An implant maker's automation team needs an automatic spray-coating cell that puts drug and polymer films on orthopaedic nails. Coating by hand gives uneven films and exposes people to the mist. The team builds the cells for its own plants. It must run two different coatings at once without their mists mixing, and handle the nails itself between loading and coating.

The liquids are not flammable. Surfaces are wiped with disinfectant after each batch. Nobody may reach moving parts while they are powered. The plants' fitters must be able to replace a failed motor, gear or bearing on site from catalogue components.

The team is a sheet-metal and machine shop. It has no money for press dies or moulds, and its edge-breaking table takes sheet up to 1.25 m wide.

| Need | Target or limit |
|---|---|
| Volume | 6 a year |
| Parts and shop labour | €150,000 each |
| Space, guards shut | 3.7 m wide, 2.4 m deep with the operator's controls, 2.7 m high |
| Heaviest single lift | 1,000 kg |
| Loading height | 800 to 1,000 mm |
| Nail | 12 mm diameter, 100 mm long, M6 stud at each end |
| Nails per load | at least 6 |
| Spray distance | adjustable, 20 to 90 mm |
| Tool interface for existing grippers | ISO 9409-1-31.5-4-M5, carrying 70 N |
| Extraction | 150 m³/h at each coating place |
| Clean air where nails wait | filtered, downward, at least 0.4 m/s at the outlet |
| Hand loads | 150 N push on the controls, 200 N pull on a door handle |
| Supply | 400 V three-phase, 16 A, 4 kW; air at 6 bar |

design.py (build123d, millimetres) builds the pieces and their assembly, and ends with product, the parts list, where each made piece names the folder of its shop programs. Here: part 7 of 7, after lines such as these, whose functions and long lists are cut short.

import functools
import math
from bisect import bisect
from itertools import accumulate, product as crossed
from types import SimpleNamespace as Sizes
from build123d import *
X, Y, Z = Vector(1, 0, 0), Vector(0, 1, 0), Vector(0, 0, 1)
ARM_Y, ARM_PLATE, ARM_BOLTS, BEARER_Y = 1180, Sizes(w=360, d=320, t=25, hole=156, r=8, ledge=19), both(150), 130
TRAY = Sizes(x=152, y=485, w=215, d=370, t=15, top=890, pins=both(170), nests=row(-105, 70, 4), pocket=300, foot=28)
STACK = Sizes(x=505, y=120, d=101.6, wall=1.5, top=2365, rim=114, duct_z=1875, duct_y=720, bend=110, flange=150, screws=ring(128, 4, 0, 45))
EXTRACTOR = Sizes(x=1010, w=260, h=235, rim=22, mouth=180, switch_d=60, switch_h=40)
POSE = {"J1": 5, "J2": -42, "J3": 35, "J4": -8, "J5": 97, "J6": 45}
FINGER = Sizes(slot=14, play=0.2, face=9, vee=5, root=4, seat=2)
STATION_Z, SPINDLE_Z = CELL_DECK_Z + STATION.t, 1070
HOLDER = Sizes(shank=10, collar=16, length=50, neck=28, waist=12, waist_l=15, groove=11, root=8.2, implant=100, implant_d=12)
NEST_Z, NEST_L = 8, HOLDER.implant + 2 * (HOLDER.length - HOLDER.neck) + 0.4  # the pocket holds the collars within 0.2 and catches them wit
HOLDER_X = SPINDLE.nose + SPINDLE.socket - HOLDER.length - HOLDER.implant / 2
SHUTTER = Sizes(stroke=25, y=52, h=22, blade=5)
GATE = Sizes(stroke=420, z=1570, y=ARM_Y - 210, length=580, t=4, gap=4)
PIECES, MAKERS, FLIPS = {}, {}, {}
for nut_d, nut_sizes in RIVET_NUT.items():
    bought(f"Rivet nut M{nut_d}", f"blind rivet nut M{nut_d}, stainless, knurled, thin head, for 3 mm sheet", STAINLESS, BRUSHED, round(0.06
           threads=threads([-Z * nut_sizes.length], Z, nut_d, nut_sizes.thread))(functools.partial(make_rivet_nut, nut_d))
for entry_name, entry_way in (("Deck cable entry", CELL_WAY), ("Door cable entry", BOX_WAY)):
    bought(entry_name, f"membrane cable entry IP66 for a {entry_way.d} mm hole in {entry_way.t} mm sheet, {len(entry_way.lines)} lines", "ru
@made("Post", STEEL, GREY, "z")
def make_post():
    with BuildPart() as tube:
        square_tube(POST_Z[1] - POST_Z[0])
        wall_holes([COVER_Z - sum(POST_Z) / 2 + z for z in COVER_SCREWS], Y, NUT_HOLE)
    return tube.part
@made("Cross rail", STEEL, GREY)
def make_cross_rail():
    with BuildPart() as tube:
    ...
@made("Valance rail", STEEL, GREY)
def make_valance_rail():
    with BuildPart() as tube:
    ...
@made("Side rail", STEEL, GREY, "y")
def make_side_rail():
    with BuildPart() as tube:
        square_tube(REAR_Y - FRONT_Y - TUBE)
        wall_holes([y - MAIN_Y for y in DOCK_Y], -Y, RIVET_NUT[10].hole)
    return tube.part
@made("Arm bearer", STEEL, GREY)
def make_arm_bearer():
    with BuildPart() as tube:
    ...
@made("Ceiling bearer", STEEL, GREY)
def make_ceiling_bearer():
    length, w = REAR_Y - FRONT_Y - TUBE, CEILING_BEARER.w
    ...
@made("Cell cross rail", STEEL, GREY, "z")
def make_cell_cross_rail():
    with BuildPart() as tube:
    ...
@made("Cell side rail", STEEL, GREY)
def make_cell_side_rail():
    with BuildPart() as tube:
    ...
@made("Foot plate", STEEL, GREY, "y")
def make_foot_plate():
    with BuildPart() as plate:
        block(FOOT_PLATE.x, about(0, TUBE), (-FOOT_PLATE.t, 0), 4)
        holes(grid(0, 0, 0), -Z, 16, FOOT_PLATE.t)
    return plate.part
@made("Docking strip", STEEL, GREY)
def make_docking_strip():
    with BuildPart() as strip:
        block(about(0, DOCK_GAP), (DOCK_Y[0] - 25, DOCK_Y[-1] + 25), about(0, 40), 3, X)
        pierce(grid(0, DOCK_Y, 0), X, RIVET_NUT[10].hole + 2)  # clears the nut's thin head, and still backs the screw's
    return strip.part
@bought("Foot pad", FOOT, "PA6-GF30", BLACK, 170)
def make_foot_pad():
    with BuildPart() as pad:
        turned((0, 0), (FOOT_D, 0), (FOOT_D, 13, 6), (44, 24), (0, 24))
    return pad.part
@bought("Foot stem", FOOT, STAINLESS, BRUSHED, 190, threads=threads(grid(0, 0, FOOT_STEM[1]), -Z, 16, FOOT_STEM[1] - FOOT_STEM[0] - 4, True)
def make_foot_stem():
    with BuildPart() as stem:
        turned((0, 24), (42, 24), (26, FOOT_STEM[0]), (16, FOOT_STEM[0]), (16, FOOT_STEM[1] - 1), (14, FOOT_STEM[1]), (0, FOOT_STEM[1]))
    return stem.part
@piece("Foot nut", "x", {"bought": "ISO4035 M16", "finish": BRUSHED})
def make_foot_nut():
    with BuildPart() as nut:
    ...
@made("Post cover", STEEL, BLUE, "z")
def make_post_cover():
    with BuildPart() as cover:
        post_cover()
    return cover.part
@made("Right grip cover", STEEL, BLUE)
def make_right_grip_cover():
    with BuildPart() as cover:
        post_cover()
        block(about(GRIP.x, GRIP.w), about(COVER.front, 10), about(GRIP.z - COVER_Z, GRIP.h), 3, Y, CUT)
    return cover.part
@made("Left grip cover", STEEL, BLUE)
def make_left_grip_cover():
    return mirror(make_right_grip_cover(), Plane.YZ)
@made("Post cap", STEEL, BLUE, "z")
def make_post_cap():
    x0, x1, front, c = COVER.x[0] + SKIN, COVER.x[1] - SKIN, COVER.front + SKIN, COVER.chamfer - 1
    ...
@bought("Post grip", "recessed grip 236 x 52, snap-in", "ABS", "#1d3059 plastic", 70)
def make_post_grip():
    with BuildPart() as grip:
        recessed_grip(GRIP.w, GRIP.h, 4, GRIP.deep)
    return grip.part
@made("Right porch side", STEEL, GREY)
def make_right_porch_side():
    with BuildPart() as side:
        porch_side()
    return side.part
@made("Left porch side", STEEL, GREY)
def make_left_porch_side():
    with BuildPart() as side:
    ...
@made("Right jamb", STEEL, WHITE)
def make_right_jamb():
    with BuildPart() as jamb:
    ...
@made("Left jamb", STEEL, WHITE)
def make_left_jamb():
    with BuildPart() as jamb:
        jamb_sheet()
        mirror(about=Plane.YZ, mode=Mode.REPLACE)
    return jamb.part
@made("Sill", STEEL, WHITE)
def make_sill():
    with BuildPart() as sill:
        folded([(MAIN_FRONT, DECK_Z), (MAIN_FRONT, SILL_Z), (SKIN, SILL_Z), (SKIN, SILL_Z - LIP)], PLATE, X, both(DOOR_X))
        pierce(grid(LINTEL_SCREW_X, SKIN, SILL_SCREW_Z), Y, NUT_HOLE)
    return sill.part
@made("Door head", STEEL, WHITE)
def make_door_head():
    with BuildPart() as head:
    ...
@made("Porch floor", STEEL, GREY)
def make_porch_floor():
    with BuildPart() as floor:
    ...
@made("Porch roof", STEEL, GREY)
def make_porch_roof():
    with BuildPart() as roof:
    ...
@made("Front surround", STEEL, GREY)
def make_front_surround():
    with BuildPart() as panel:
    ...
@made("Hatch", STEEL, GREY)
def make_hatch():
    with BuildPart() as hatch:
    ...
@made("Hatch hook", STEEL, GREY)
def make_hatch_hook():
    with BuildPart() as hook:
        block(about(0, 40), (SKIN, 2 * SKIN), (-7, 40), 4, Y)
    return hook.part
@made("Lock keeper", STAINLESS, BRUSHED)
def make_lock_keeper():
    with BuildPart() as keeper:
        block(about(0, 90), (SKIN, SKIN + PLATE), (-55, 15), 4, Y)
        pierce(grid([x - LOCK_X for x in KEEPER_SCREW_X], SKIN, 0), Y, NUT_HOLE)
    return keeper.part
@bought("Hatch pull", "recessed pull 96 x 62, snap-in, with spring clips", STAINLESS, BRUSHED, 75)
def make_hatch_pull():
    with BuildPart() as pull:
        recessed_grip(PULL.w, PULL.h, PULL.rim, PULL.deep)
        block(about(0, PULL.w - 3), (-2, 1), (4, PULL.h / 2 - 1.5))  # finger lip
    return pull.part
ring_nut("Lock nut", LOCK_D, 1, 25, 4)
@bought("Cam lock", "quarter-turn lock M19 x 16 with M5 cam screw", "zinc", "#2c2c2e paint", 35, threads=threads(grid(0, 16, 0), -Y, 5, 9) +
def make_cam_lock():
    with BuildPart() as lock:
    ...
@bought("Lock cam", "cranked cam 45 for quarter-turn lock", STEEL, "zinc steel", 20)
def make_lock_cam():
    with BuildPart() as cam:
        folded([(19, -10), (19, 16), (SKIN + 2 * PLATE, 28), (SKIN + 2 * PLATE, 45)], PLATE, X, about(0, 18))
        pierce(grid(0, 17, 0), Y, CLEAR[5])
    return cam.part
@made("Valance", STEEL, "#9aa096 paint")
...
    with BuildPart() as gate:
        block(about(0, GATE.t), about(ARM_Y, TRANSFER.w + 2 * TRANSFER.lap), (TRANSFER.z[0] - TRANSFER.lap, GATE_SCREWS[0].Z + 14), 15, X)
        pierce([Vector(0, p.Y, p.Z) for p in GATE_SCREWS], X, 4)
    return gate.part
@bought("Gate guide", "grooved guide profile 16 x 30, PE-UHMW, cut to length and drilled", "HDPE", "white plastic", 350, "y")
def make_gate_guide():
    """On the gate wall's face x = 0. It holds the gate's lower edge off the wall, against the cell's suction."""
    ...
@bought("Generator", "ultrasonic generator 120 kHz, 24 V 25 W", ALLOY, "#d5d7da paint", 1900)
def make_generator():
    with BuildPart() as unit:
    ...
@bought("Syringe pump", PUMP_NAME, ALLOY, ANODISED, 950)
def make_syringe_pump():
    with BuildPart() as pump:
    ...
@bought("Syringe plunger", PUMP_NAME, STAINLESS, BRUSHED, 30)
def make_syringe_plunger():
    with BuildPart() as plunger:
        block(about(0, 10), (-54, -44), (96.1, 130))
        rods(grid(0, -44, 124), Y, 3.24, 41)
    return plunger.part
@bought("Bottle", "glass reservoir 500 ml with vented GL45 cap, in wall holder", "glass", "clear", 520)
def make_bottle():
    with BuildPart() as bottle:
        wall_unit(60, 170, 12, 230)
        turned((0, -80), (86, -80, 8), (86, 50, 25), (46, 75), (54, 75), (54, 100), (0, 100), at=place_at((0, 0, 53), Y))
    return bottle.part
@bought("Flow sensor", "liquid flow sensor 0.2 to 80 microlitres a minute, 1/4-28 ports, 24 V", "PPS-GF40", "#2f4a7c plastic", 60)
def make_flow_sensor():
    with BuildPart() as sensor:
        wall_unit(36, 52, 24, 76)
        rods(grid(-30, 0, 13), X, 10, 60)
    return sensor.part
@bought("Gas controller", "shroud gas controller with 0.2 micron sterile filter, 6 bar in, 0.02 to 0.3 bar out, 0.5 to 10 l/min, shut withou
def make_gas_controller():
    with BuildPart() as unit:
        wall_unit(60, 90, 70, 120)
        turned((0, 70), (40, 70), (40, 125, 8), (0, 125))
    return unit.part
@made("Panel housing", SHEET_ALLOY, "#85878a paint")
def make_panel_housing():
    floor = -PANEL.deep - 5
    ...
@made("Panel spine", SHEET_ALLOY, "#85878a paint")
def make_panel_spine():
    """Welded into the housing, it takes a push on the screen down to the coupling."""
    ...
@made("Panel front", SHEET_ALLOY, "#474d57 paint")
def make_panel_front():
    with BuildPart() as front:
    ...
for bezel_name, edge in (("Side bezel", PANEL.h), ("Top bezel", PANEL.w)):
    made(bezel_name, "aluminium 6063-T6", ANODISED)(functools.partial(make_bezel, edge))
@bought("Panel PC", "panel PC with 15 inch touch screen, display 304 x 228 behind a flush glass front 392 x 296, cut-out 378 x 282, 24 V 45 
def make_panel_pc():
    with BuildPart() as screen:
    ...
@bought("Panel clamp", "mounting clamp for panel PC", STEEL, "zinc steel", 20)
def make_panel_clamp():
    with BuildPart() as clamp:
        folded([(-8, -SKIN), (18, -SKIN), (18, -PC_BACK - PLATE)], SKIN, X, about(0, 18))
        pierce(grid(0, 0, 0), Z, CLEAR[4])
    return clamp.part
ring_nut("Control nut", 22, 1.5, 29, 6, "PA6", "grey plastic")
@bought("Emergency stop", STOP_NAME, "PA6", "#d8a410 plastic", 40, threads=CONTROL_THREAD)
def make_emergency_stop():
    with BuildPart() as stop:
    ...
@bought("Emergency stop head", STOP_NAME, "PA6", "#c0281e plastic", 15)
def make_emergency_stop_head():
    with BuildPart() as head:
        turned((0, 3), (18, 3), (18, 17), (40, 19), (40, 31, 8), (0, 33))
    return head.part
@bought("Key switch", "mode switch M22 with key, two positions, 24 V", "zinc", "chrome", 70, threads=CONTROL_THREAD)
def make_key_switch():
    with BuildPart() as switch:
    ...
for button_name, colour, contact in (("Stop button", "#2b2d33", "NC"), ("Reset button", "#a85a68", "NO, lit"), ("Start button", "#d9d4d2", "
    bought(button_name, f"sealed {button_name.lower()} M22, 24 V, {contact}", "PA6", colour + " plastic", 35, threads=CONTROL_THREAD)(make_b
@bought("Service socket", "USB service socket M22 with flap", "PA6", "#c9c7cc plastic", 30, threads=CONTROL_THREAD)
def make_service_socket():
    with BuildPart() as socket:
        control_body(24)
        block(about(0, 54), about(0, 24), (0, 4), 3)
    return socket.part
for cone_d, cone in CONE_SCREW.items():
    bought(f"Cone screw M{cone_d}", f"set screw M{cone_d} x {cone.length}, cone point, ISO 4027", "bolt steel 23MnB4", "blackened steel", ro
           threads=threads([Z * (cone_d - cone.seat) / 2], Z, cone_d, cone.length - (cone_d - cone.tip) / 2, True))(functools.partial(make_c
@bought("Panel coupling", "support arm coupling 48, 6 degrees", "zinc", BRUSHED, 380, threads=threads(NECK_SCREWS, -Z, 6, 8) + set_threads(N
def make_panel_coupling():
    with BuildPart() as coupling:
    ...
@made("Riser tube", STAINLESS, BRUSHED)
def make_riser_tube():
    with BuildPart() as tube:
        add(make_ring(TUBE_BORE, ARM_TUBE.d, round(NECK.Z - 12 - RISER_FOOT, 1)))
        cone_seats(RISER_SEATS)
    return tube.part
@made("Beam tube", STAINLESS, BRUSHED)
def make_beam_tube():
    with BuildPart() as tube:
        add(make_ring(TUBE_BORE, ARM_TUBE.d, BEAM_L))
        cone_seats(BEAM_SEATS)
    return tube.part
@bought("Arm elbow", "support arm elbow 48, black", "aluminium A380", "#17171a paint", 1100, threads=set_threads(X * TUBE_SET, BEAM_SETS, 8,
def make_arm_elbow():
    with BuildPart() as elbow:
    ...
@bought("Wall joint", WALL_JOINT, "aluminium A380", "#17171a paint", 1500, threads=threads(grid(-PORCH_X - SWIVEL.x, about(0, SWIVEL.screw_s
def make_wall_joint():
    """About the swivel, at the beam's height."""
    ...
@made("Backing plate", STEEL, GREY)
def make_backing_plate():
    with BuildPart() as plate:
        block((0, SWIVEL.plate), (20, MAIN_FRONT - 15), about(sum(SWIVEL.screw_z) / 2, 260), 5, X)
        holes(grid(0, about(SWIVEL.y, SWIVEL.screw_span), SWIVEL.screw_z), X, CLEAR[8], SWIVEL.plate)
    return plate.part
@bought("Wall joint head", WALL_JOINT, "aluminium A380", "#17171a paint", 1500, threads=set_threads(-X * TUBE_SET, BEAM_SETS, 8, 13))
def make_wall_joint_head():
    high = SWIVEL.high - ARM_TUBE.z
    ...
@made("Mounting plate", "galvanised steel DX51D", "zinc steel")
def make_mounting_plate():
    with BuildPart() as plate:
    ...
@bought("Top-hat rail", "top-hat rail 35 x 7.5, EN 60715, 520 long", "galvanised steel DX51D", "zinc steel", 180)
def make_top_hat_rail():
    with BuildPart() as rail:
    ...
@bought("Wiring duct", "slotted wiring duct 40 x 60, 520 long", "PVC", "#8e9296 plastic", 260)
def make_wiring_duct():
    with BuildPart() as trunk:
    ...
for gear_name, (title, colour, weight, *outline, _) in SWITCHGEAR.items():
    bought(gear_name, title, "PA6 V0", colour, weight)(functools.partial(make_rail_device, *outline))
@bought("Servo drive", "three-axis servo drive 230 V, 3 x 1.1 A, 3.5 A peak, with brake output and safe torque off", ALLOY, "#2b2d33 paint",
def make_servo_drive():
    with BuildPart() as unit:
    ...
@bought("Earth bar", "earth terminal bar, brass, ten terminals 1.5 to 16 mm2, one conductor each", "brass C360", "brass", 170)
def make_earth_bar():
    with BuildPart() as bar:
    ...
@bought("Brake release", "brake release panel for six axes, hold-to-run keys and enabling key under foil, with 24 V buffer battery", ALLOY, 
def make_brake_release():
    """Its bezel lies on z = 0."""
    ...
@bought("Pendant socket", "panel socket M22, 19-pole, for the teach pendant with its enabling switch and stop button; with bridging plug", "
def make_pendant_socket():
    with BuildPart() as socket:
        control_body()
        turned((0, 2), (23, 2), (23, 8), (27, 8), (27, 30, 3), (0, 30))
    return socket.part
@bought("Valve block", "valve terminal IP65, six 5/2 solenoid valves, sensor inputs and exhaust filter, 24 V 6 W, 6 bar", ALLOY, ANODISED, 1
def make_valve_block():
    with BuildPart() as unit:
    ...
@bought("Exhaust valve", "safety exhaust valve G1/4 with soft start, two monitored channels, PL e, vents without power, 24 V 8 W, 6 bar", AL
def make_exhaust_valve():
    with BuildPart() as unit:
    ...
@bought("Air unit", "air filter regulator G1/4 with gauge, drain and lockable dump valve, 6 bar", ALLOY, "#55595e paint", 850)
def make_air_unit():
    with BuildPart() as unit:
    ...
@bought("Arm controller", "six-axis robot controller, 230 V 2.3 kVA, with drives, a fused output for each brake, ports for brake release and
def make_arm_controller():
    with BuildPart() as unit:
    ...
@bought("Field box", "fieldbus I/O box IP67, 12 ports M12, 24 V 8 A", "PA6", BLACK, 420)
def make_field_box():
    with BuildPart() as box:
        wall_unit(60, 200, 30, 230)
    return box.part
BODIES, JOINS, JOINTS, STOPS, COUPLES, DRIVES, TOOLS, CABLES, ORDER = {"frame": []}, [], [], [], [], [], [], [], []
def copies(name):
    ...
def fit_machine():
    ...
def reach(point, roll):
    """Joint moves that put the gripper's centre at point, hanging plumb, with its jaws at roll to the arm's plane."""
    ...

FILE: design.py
def show():
    waist = HOLDER.implant / 2 + (HOLDER.length - HOLDER.neck) / 2
    nest = Vector(TRAY.x - waist, TRAY.y + TRAY.nests[1], TRAY.top - TRAY.t + NEST_Z + HOLDER.shank / 2)
    chuck, square = Vector(HOLDER_X - waist, ARM_Y, SPINDLE_Z), math.degrees(math.atan2(nest.X, ARM_Y - nest.Y))
    folded_up = {"J1": 90 - POSE["J1"], "J2": 0, "J3": 0, "J4": 0, "J5": 0}
    above_tray, above_chuck = reach(nest + Z * 40, square), reach(chuck + Z * 25, 90)

    def jaws(closed):
        travel = round(FINGER.face + FINGER.vee - HOLDER.waist / math.sqrt(2) - 0.1, 1)
        return {"grip": travel * closed, "second jaw": travel * closed}

    def coat(hand, traverse, turns, **more):
        return {f"{hand} traverse": traverse, f"{hand} spindle": 360 * turns, **{f"{hand} {name}": value for name, value in more.items()}}

    steps = [({**above_tray, **coat("left", 90, 0)}, 0.9),
             ({**reach(nest, square), **coat("left", 120, 0)}, 0.3),
             ({**jaws(True), **coat("left", 140, 0)}, 0.2),
             ({**jaws(False), **coat("left", 160, 0)}, 0.2),
             ({**above_tray, **coat("left", 190, 1, lift=15)}, 0.3),
             ({"J2": 0, "J3": 0, "J4": 40, "J5": 0, "right gate": GATE.stroke / 2, **coat("left", 200, 2, lift=50)}, 0.7),
             ({**folded_up, "right gate": GATE.stroke, **coat("left", 205, 3, lift=85, shutter=SHUTTER.stroke)}, 0.7),
             ({**reach(chuck + Vector(-200, 0, 60), 90), **coat("left", 240, 5, syringe=3)}, 0.6),
             ({**above_chuck, **coat("left", 265, 6, syringe=5)}, 0.4),
             ({**reach(chuck, 90), **coat("left", 280, 7, syringe=6)}, 0.2),
             ({**jaws(True), **coat("left", 290, 8, syringe=7)}, 0.2),
             ({**jaws(False), **coat("left", 280, 9, syringe=8)}, 0.2),
             ({**above_chuck, **coat("left", 265, 10, syringe=9)}, 0.2),
             ({**reach(chuck + Vector(-200, 0, 60), 90), **coat("left", 240, 11, syringe=11)}, 0.4),
             ({**folded_up, **coat("left", 205, 13, syringe=14), **coat("right", 60, 0)}, 0.6),
             ({"right gate": 0, **coat("left", 290, 17, syringe=20), **coat("right", 210, 4, lift=70, shutter=SHUTTER.stroke, syringe=3)}, 1.5)]
    return [{"move": move, "seconds": seconds} for move, seconds in steps]


if __name__ == "__main__":
    fit_machine()
    assembly = Compound(children=[
        *copies("Rivet nut M4"),  # Rivet nut M4
        *copies("Rivet nut M5"),  # Rivet nut M5
        *copies("Rivet nut M10"),  # Rivet nut M10
        *copies("Deck cable entry"),  # Deck cable entry
        *copies("Door cable entry"),  # Door cable entry
        *copies("Post"),  # Post
        *copies("Cross rail"),  # Cross rail
        *copies("Valance rail"),  # Valance rail
        *copies("Side rail"),  # Side rail
        *copies("Arm bearer"),  # Arm bearer
        *copies("Ceiling bearer"),  # Ceiling bearer
        *copies("Cell cross rail"),  # Cell cross rail
        *copies("Cell side rail"),  # Cell side rail
        *copies("Foot plate"),  # Foot plate
        *copies("Docking strip"),  # Docking strip
        *copies("Foot pad"),  # Foot pad
        *copies("Foot stem"),  # Foot stem
        *copies("Foot nut"),  # Foot nut
        *copies("Post cover"),  # Post cover
        *copies("Right grip cover"),  # Right grip cover
        *copies("Left grip cover"),  # Left grip cover
        *copies("Post cap"),  # Post cap
        *copies("Post grip"),  # Post grip
        *copies("Right porch side"),  # Right porch side
        *copies("Left porch side"),  # Left porch side
        *copies("Right jamb"),  # Right jamb
        *copies("Left jamb"),  # Left jamb
        *copies("Sill"),  # Sill
        *copies("Door head"),  # Door head
        *copies("Porch floor"),  # Porch floor
        *copies("Porch roof"),  # Porch roof
        *copies("Front surround"),  # Front surround
        *copies("Hatch"),  # Hatch
        *copies("Hatch hook"),  # Hatch hook
        *copies("Lock keeper"),  # Lock keeper
        *copies("Hatch pull"),  # Hatch pull
        *copies("Lock nut"),  # Lock nut
        *copies("Cam lock"),  # Cam lock
        *copies("Lock cam"),  # Lock cam
        *copies("Valance"),  # Valance
        *copies("Main switch"),  # Main switch
        *copies("Main switch plate"),  # Main switch plate
        *copies("Main switch knob"),  # Main switch knob
        *copies("Conduit gland"),  # Conduit gland
        *copies("Type plate"),  # Type plate
        *copies("Glass door"),  # Glass door
        *copies("Door hinge leaf"),  # Door hinge leaf
        *copies("Door hinge clamp"),  # Door hinge clamp
        *copies("Glass washer"),  # Glass washer
        *copies("Armature washer"),  # Armature washer
        *copies("Handle bar"),  # Handle bar
        *copies("Handle post"),  # Handle post
        *copies("Guard lock"),  # Guard lock
        *copies("Guard lock armature"),  # Guard lock armature
        *copies("Floor pan"),  # Floor pan
        *copies("Deck"),  # Deck
        *copies("Ceiling"),  # Ceiling
        *copies("Roof"),  # Roof
        *copies("Wall packer"),  # Wall packer
        *copies("Bay packer"),  # Bay packer
        *copies("Right chamber wall"),  # Right chamber wall
        *copies("Left chamber wall"),  # Left chamber wall
        *copies("Bay wall"),  # Bay wall
        *copies("Side pane"),  # Side pane
        *copies("Rear pane"),  # Rear pane
        *copies("Rear pane frame"),  # Rear pane frame
        *copies("Rear panel"),  # Rear panel
        *copies("Air niche"),  # Air niche
        *copies("Service cover"),  # Service cover
        *copies("Gland nut"),  # Gland nut
        *copies("Inlet gland"),  # Inlet gland
        *copies("Fan filter unit"),  # Fan filter unit
        *copies("Chamber lamp"),  # Chamber lamp
        *copies("Camera"),  # Camera
        *copies("Tray stand"),  # Tray stand
        *copies("Locating pin"),  # Locating pin
        *copies("Tray"),  # Tray
        *copies("Stack"),  # Stack
        *copies("Stack rim"),  # Stack rim
        *copies("Stack flange"),  # Stack flange
        *copies("Long duct"),  # Long duct
        *copies("Short duct"),  # Short duct
        *copies("Duct bend"),  # Duct bend
        *copies("Extractor"),  # Extractor
        *copies("Tower foot"),  # Tower foot
        *copies("Green lens"),  # Green lens
        *copies("Amber lens"),  # Amber lens
        *copies("Red lens"),  # Red lens
        *copies("Tower sounder"),  # Tower sounder
        *copies("Cell deck"),  # Cell deck
        *copies("Cell ceiling"),  # Cell ceiling
        *copies("Cell roof"),  # Cell roof
        *copies("Upper cell front"),  # Upper cell front
        *copies("Lower cell front"),  # Lower cell front
        *copies("Cell back"),  # Cell back
        *copies("Cell end packer"),  # Cell end packer
        *copies("Side liner packer"),  # Side liner packer
        *copies("Rear liner"),  # Rear liner
        *copies("Post sheath"),  # Post sheath
        *copies("Side liner"),  # Side liner
        *copies("Window frame"),  # Window frame
        *copies("Cell pane"),  # Cell pane
        *copies("Cell lamp"),  # Cell lamp
        *copies("Gate wall"),  # Gate wall
        *copies("Docking seal"),  # Docking seal
        *copies("End panel"),  # End panel
        *copies("Hinge bar"),  # Hinge bar
        *copies("Cell door"),  # Cell door
        *copies("Door rail"),  # Door rail
        *copies("Door stile"),  # Door stile
        *copies("Cell door seal"),  # Cell door seal
        *copies("Cell hinge base"),  # Cell hinge base
        *copies("Cell hinge flap"),  # Cell hinge flap
        *copies("Cell lock"),  # Cell lock
        *copies("Cell lock armature"),  # Cell lock armature
        *copies("Cell handle"),  # Cell handle
        *copies("Right end box"),  # Right end box
        *copies("Left end box"),  # Left end box
        *copies("Hood"),  # Hood
        *copies("Box tray"),  # Box tray
        *copies("Hood hinge base"),  # Hood hinge base
        *copies("Hood hinge flap"),  # Hood hinge flap
        *copies("Hood catch"),  # Hood catch
        *copies("Hood switch"),  # Hood switch
        *copies("Hood switch actuator"),  # Hood switch actuator
        *copies("Earth stud"),  # Earth stud
        *copies("Earth lug"),  # Earth lug
        *copies("Earth nut"),  # Earth nut
        *copies("Large reducer housing"),  # Large reducer housing
        *copies("Large reducer output"),  # Large reducer output
        *copies("Large reducer input"),  # Large reducer input
        *copies("Large stator"),  # Large stator
        *copies("Large magnet ring"),  # Large magnet ring
        *copies("Large brake"),  # Large brake
        *copies("Large brake disc"),  # Large brake disc
        *copies("Large encoder reader"),  # Large encoder reader
        *copies("Large encoder ring"),  # Large encoder ring
        *copies("Large motor plug"),  # Large motor plug
        *copies("Large liner"),  # Large liner
        *copies("Large lip seal"),  # Large lip seal
        *copies("Large wear sleeve"),  # Large wear sleeve
        *copies("Large motor housing"),  # Large motor housing
        *copies("Large rotor shaft"),  # Large rotor shaft
        *copies("Large dowel"),  # Large dowel
        *copies("Bearing 6807 inner ring"),  # Bearing 6807 inner ring
        *copies("Bearing 6807 outer ring"),  # Bearing 6807 outer ring
        *copies("Medium reducer housing"),  # Medium reducer housing
        *copies("Medium reducer output"),  # Medium reducer output
        *copies("Medium reducer input"),  # Medium reducer input
        *copies("Medium stator"),  # Medium stator
        *copies("Medium magnet ring"),  # Medium magnet ring
        *copies("Medium brake"),  # Medium brake
        *copies("Medium brake disc"),  # Medium brake disc
        *copies("Medium encoder reader"),  # Medium encoder reader
        *copies("Medium encoder ring"),  # Medium encoder ring
        *copies("Medium motor plug"),  # Medium motor plug
        *copies("Medium liner"),  # Medium liner
        *copies("Medium lip seal"),  # Medium lip seal
        *copies("Medium wear sleeve"),  # Medium wear sleeve
        *copies("Medium motor housing"),  # Medium motor housing
        *copies("Medium rotor shaft"),  # Medium rotor shaft
        *copies("Medium dowel"),  # Medium dowel
        *copies("Bearing 6804 inner ring"),  # Bearing 6804 inner ring
        *copies("Bearing 6804 outer ring"),  # Bearing 6804 outer ring
        *copies("Small reducer housing"),  # Small reducer housing
        *copies("Small reducer output"),  # Small reducer output
        *copies("Small reducer input"),  # Small reducer input
        *copies("Small stator"),  # Small stator
        *copies("Small magnet ring"),  # Small magnet ring
        *copies("Small brake"),  # Small brake
        *copies("Small brake disc"),  # Small brake disc
        *copies("Small encoder reader"),  # Small encoder reader
        *copies("Small encoder ring"),  # Small encoder ring
        *copies("Small motor plug"),  # Small motor plug
        *copies("Small liner"),  # Small liner
        *copies("Small lip seal"),  # Small lip seal
        *copies("Small wear sleeve"),  # Small wear sleeve
        *copies("Small motor housing"),  # Small motor housing
        *copies("Small rotor shaft"),  # Small rotor shaft
        *copies("Small dowel"),  # Small dowel
        *copies("Bearing 6803 inner ring"),  # Bearing 6803 inner ring
        *copies("Bearing 6803 outer ring"),  # Bearing 6803 outer ring
        *copies("Arm base"),  # Arm base
        *copies("Shoulder"),  # Shoulder
        *copies("Upper arm"),  # Upper arm
        *copies("Lower arm cover"),  # Lower arm cover
        *copies("Upper arm cover"),  # Upper arm cover
        *copies("Elbow"),  # Elbow
        *copies("Shoulder cover"),  # Shoulder cover
        *copies("Shoulder cap"),  # Shoulder cap
        *copies("Elbow cover"),  # Elbow cover
        *copies("Roll cover"),  # Roll cover
        *copies("Forearm tube"),  # Forearm tube
        *copies("Tool gland"),  # Tool gland
        *copies("Fork"),  # Fork
        *copies("Cheek cover"),  # Cheek cover
        *copies("Wrist housing"),  # Wrist housing
        *copies("Trunnion"),  # Trunnion
        *copies("Trunnion liner"),  # Trunnion liner
        *copies("Wrist reducer housing"),  # Wrist reducer housing
        *copies("Wrist reducer output"),  # Wrist reducer output
        *copies("Wrist reducer input"),  # Wrist reducer input
        *copies("Wrist servo"),  # Wrist servo
        *copies("Wrist servo rotor"),  # Wrist servo rotor
        *copies("Motor plate"),  # Motor plate
        *copies("Motor pulley"),  # Motor pulley
        *copies("Reducer pulley"),  # Reducer pulley
        *copies("Wrist belt"),  # Wrist belt
        *copies("Flange servo"),  # Flange servo
        *copies("Flange servo rotor"),  # Flange servo rotor
        *copies("Flange reducer housing"),  # Flange reducer housing
        *copies("Flange reducer output"),  # Flange reducer output
        *copies("Flange wave generator"),  # Flange wave generator
        *copies("Tool flange"),  # Tool flange
        *copies("Gripper adapter"),  # Gripper adapter
        *copies("Tool dowel"),  # Tool dowel
        *copies("Flange dowel"),  # Flange dowel
        *copies("Flange diamond pin"),  # Flange diamond pin
        *copies("Wrist dowel"),  # Wrist dowel
        *copies("Base dowel"),  # Base dowel
        *copies("Base diamond pin"),  # Base diamond pin
        *copies("Stop pin"),  # Stop pin
        *copies("Gripper body"),  # Gripper body
        *copies("Gripper jaw"),  # Gripper jaw
        *copies("Finger"),  # Finger
        *copies("Arm plate"),  # Arm plate
        *copies("Socket plate"),  # Socket plate
        *copies("Panel nut"),  # Panel nut
        *copies("Arm socket"),  # Arm socket
        *copies("Encoder battery"),  # Encoder battery
        *copies("Board spacer"),  # Board spacer
        *copies("Junction board"),  # Junction board
        *copies("Right station plate"),  # Right station plate
        *copies("Left station plate"),  # Left station plate
        *copies("Headstock"),  # Headstock
        *copies("Bearing 6002 inner ring"),  # Bearing 6002 inner ring
        *copies("Bearing 6002 outer ring"),  # Bearing 6002 outer ring
        *copies("Spindle"),  # Spindle
        *copies("Spindle bush"),  # Spindle bush
        *copies("Ball plunger"),  # Ball plunger
        *copies("Spindle seal"),  # Spindle seal
        *copies("Bearing spacer"),  # Bearing spacer
        *copies("Circlip"),  # Circlip
        *copies("Motor bell"),  # Motor bell
        *copies("Coupling"),  # Coupling
        *copies("Spindle servo"),  # Spindle servo
        *copies("Spindle servo output"),  # Spindle servo output
        *copies("Steady"),  # Steady
        *copies("Holder end"),  # Holder end
        *copies("Implant"),  # Implant
        *copies("Drip tray"),  # Drip tray
        *copies("Purge stand"),  # Purge stand
        *copies("Purge cup"),  # Purge cup
        *copies("Hose clamp"),  # Hose clamp
        *copies("Traverse rail"),  # Traverse rail
        *copies("Traverse carriage"),  # Traverse carriage
        *copies("Traverse screw"),  # Traverse screw
        *copies("Traverse servo"),  # Traverse servo
        *copies("Traverse rotor"),  # Traverse rotor
        *copies("Lift rail"),  # Lift rail
        *copies("Lift carriage"),  # Lift carriage
        *copies("Lift screw"),  # Lift screw
        *copies("Lift servo"),  # Lift servo
        *copies("Lift rotor"),  # Lift rotor
        *copies("Gantry"),  # Gantry
        *copies("Cross plate"),  # Cross plate
        *copies("Nozzle bracket"),  # Nozzle bracket
        *copies("Nozzle"),  # Nozzle
        *copies("Nozzle nut"),  # Nozzle nut
        *copies("Shutter cylinder"),  # Shutter cylinder
        *copies("Shutter slide"),  # Shutter slide
        *copies("Shutter"),  # Shutter
        *copies("Gate cylinder"),  # Gate cylinder
        *copies("Gate carriage"),  # Gate carriage
        *copies("Gate"),  # Gate
        *copies("Gate guide"),  # Gate guide
        *copies("Generator"),  # Generator
        *copies("Syringe pump"),  # Syringe pump
        *copies("Syringe plunger"),  # Syringe plunger
        *copies("Bottle"),  # Bottle
        *copies("Flow sensor"),  # Flow sensor
        *copies("Gas controller"),  # Gas controller
        *copies("Panel housing"),  # Panel housing
        *copies("Panel spine"),  # Panel spine
        *copies("Panel front"),  # Panel front
        *copies("Side bezel"),  # Side bezel
        *copies("Top bezel"),  # Top bezel
        *copies("Panel PC"),  # Panel PC
        *copies("Panel clamp"),  # Panel clamp
        *copies("Control nut"),  # Control nut
        *copies("Emergency stop"),  # Emergency stop
        *copies("Emergency stop head"),  # Emergency stop head
        *copies("Key switch"),  # Key switch
        *copies("Stop button"),  # Stop button
        *copies("Reset button"),  # Reset button
        *copies("Start button"),  # Start button
        *copies("Service socket"),  # Service socket
        *copies("Cone screw M6"),  # Cone screw M6
        *copies("Cone screw M8"),  # Cone screw M8
        *copies("Panel coupling"),  # Panel coupling
        *copies("Riser tube"),  # Riser tube
        *copies("Beam tube"),  # Beam tube
        *copies("Arm elbow"),  # Arm elbow
        *copies("Wall joint"),  # Wall joint
        *copies("Backing plate"),  # Backing plate
        *copies("Wall joint head"),  # Wall joint head
        *copies("Mounting plate"),  # Mounting plate
        *copies("Top-hat rail"),  # Top-hat rail
        *copies("Wiring duct"),  # Wiring duct
        *copies("Breaker"),  # Breaker
        *copies("Contactor"),  # Contactor
        *copies("Power supply"),  # Power supply
        *copies("Fuse module"),  # Fuse module
        *copies("Safety relay"),  # Safety relay
        *copies("PLC"),  # PLC
        *copies("Supply terminals"),  # Supply terminals
        *copies("Terminal row"),  # Terminal row
        *copies("Servo drive"),  # Servo drive
        *copies("Earth bar"),  # Earth bar
        *copies("Brake release"),  # Brake release
        *copies("Pendant socket"),  # Pendant socket
        *copies("Valve block"),  # Valve block
        *copies("Exhaust valve"),  # Exhaust valve
        *copies("Air unit"),  # Air unit
        *copies("Arm controller"),  # Arm controller
        *copies("Field box"),  # Field box
        *copies("Grommet 50x3"),  # Grommet 50x3
        *copies("Button screw M5x14"),  # Button screw M5x14
        *copies("Cap screw M10x25"),  # Cap screw M10x25
        *copies("Button screw M5x10"),  # Button screw M5x10
        *copies("Cap screw M4x30"),  # Cap screw M4x30
        *copies("Set screw M3x6"),  # Set screw M3x6
        *copies("Cap screw M3x30"),  # Cap screw M3x30
        *copies("Cap screw M5x25"),  # Cap screw M5x25
        *copies("Countersunk screw M5x20"),  # Countersunk screw M5x20
        *copies("Cap screw M5x16"),  # Cap screw M5x16
        *copies("Cap screw M3x10"),  # Cap screw M3x10
        *copies("Cap screw M3x25"),  # Cap screw M3x25
        *copies("Cap screw M3x20"),  # Cap screw M3x20
        *copies("Cap screw M4x12"),  # Cap screw M4x12
        *copies("Cap screw M4x16"),  # Cap screw M4x16
        *copies("Cap screw M3x12"),  # Cap screw M3x12
        *copies("Countersunk screw M5x16"),  # Countersunk screw M5x16
        *copies("Cap screw M3x8"),  # Cap screw M3x8
        *copies("Button screw M4x8"),  # Button screw M4x8
        *copies("Button screw M4x10"),  # Button screw M4x10
        *copies("Set screw M3x4"),  # Set screw M3x4
        *copies("Cap screw M3x16"),  # Cap screw M3x16
        *copies("Cap screw M5x12"),  # Cap screw M5x12
        *copies("Cap screw M10x35"),  # Cap screw M10x35
        *copies("Grommet 12x3"),  # Grommet 12x3
        *copies("Button screw M3x6"),  # Button screw M3x6
        *copies("Button screw M5x12"),  # Button screw M5x12
        *copies("Grommet 90x3"),  # Grommet 90x3
        *copies("Button screw M5x16"),  # Button screw M5x16
        *copies("Set screw M4x8"),  # Set screw M4x8
        *copies("Cap screw M4x60"),  # Cap screw M4x60
        *copies("Countersunk screw M6x30"),  # Countersunk screw M6x30
        *copies("Set screw M4x6"),  # Set screw M4x6
        *copies("Button screw M4x12"),  # Button screw M4x12
        *copies("Button screw M5x20"),  # Button screw M5x20
        *copies("Button screw M5x30"),  # Button screw M5x30
        *copies("Button screw M5x25"),  # Button screw M5x25
        *copies("Cap screw M8x20"),  # Cap screw M8x20
        *copies("Grommet 19x6"),  # Grommet 19x6
        *copies("Cap screw M6x16"),  # Cap screw M6x16
        *copies("Button screw M4x16"),  # Button screw M4x16
        *copies("Cap screw M5x30"),  # Cap screw M5x30
        *copies("Button screw M6x16"),  # Button screw M6x16
        *copies("Button screw M6x55"),  # Button screw M6x55
        *copies("Grommet 50x2"),  # Grommet 50x2
    ])

    product = {
        "name": "Implant coating cell with six-axis arm",
        "yearly": 6,

        "pieces": PIECES,
        "bodies": BODIES,
        "joins": JOINS,
        "joints": JOINTS,
        "stops": STOPS,
        "couples": COUPLES,
        "drives": DRIVES,
        "tools": TOOLS,
        # 400 V 3-phase, 16 A, five cores: rear gland, supply terminals; neutral and earth end there, and the phases go on through the main switch.
        # 230 V, first breaker, a phase each: the arm controller (10 A) and the two servo drives (3 A each). They stay on at a stop.
        # 230 V, second breaker: the fan filter unit (0.7 A), the two extractors (0.3 A each) and the 24 V supply.
        # 24 V, 20 A, through the fuse module, 13.5 A in all: PLC and safety relays (1 A), four guard locks (1 A), panel (3 A), field box (3.6 A),
        #   exhaust valve (0.3 A); and, through two safety contactors in series, the valve block (0.3 A) and the two dosing boxes (2.1 A each).
        # Earth: from the supply terminals to the earth bar, and from there one wire each to the studs on mounting plate, hatch, surround, rear panel and the three frames; arm, motors and fans by a core of their leads.
        # J1 to J6: each motor (200 V; peak 11 A on J1 and J2, 5 A on J3, 3.5 A on J4 to J6) has a lead from the arm socket, whose cable brings all from the arm controller.
        #   The socket and the plugs of J1 and J2 bear 16 A a pole, the other plugs 7 A.
        #   Each brake (24 V, 0.35 A at most) has its own fused output there, a clamp on the junction board and a pair in its motor's lead.
        #   The brake release has a lead to the arm controller; with its own battery it frees one brake while that key and the enabling key are held.
        #   The six encoders (5 V) hang on the bus of the signal lead; the battery under the socket plate keeps their count of turns.
        # Gripper: 24 V, 0.5 A and its two commands from the arm controller, through board, signal lead and the sleeve at the wrist.
        # Spindle, traverse and lift: one hybrid lead each (3.5 A peak, encoder, end switches, the lift's brake) from that cell's servo drive.
        # Air, all in the rear niche: air unit, exhaust valve (a lead from the safety relays), valve block (a lead from the PLC); from there a bundle to each gate and shutter, with two 3 mm tubes and the sensor lead.
        # Shroud gas: from the air unit, through the gas controller and its sterile filter in the end box, to the nozzle at 0.3 bar at most.
        # Generator, pump, flow sensor and gas controller: the dosing box's lead from the PLC. Liquid: bottle, refill valve, syringe, flow sensor, nozzle.
        # Lamps, camera and tower: M12 leads from the field box.
        # Extraction: each extractor's airflow switch has an M12 lead (24 V, 0 V, signal) to the field box, and is closed only while the air flows.
        #   When it opens (fan stopped, filter clogged, lead broken), the PLC stops that cell's pump and generator, shuts its shutter, won't open its gate, and lights the tower red.
        # Emergency stop (panel lead), the locks of both glass doors and both cell doors (a lead each), and the two hood switches (in the dosing boxes' leads):
        #   two channels each, wired to the safety relays.
        #   These at once vent the air, drop both contactors and call a stop of controller and drives; 0.5 s later they switch the torque off
        #   on two channels, and the brakes close. The fans run on. A lock lets go only when the axes stand.
        # Pendant: its socket has a lead to the arm controller. With the mode switch at teach, its enabling switch (two channels) stands in for the locks,
        #   and the arm alone runs, at 250 mm/s at most. The pendant is plugged in only for teaching, and isn't drawn.
        "cables": CABLES,
        "order": ORDER,
        "show": show(),
        "spec": {"size": [3400, None, 2400], "grams": 1500000, "volts": 400, "watts": 4000,
                 "flows": [{"of": "air", "bar": 0.003, "in": [EXTRACTOR.x, STACK.duct_y, STACK.duct_z], "out": [STACK.x, STACK.y, STACK.top - 20], "open": {"right gate": 0}, "bore": 90}],
                 "loads": [{"on": "Tool flange-1", "newtons": 70, "way": [0, 0, -1]}, {"on": "Panel front-1", "newtons": 150, "way": [0, 1, 0]},
                           {"on": "Handle bar-1", "newtons": 200, "way": [0, -1, 0]}]},
    }
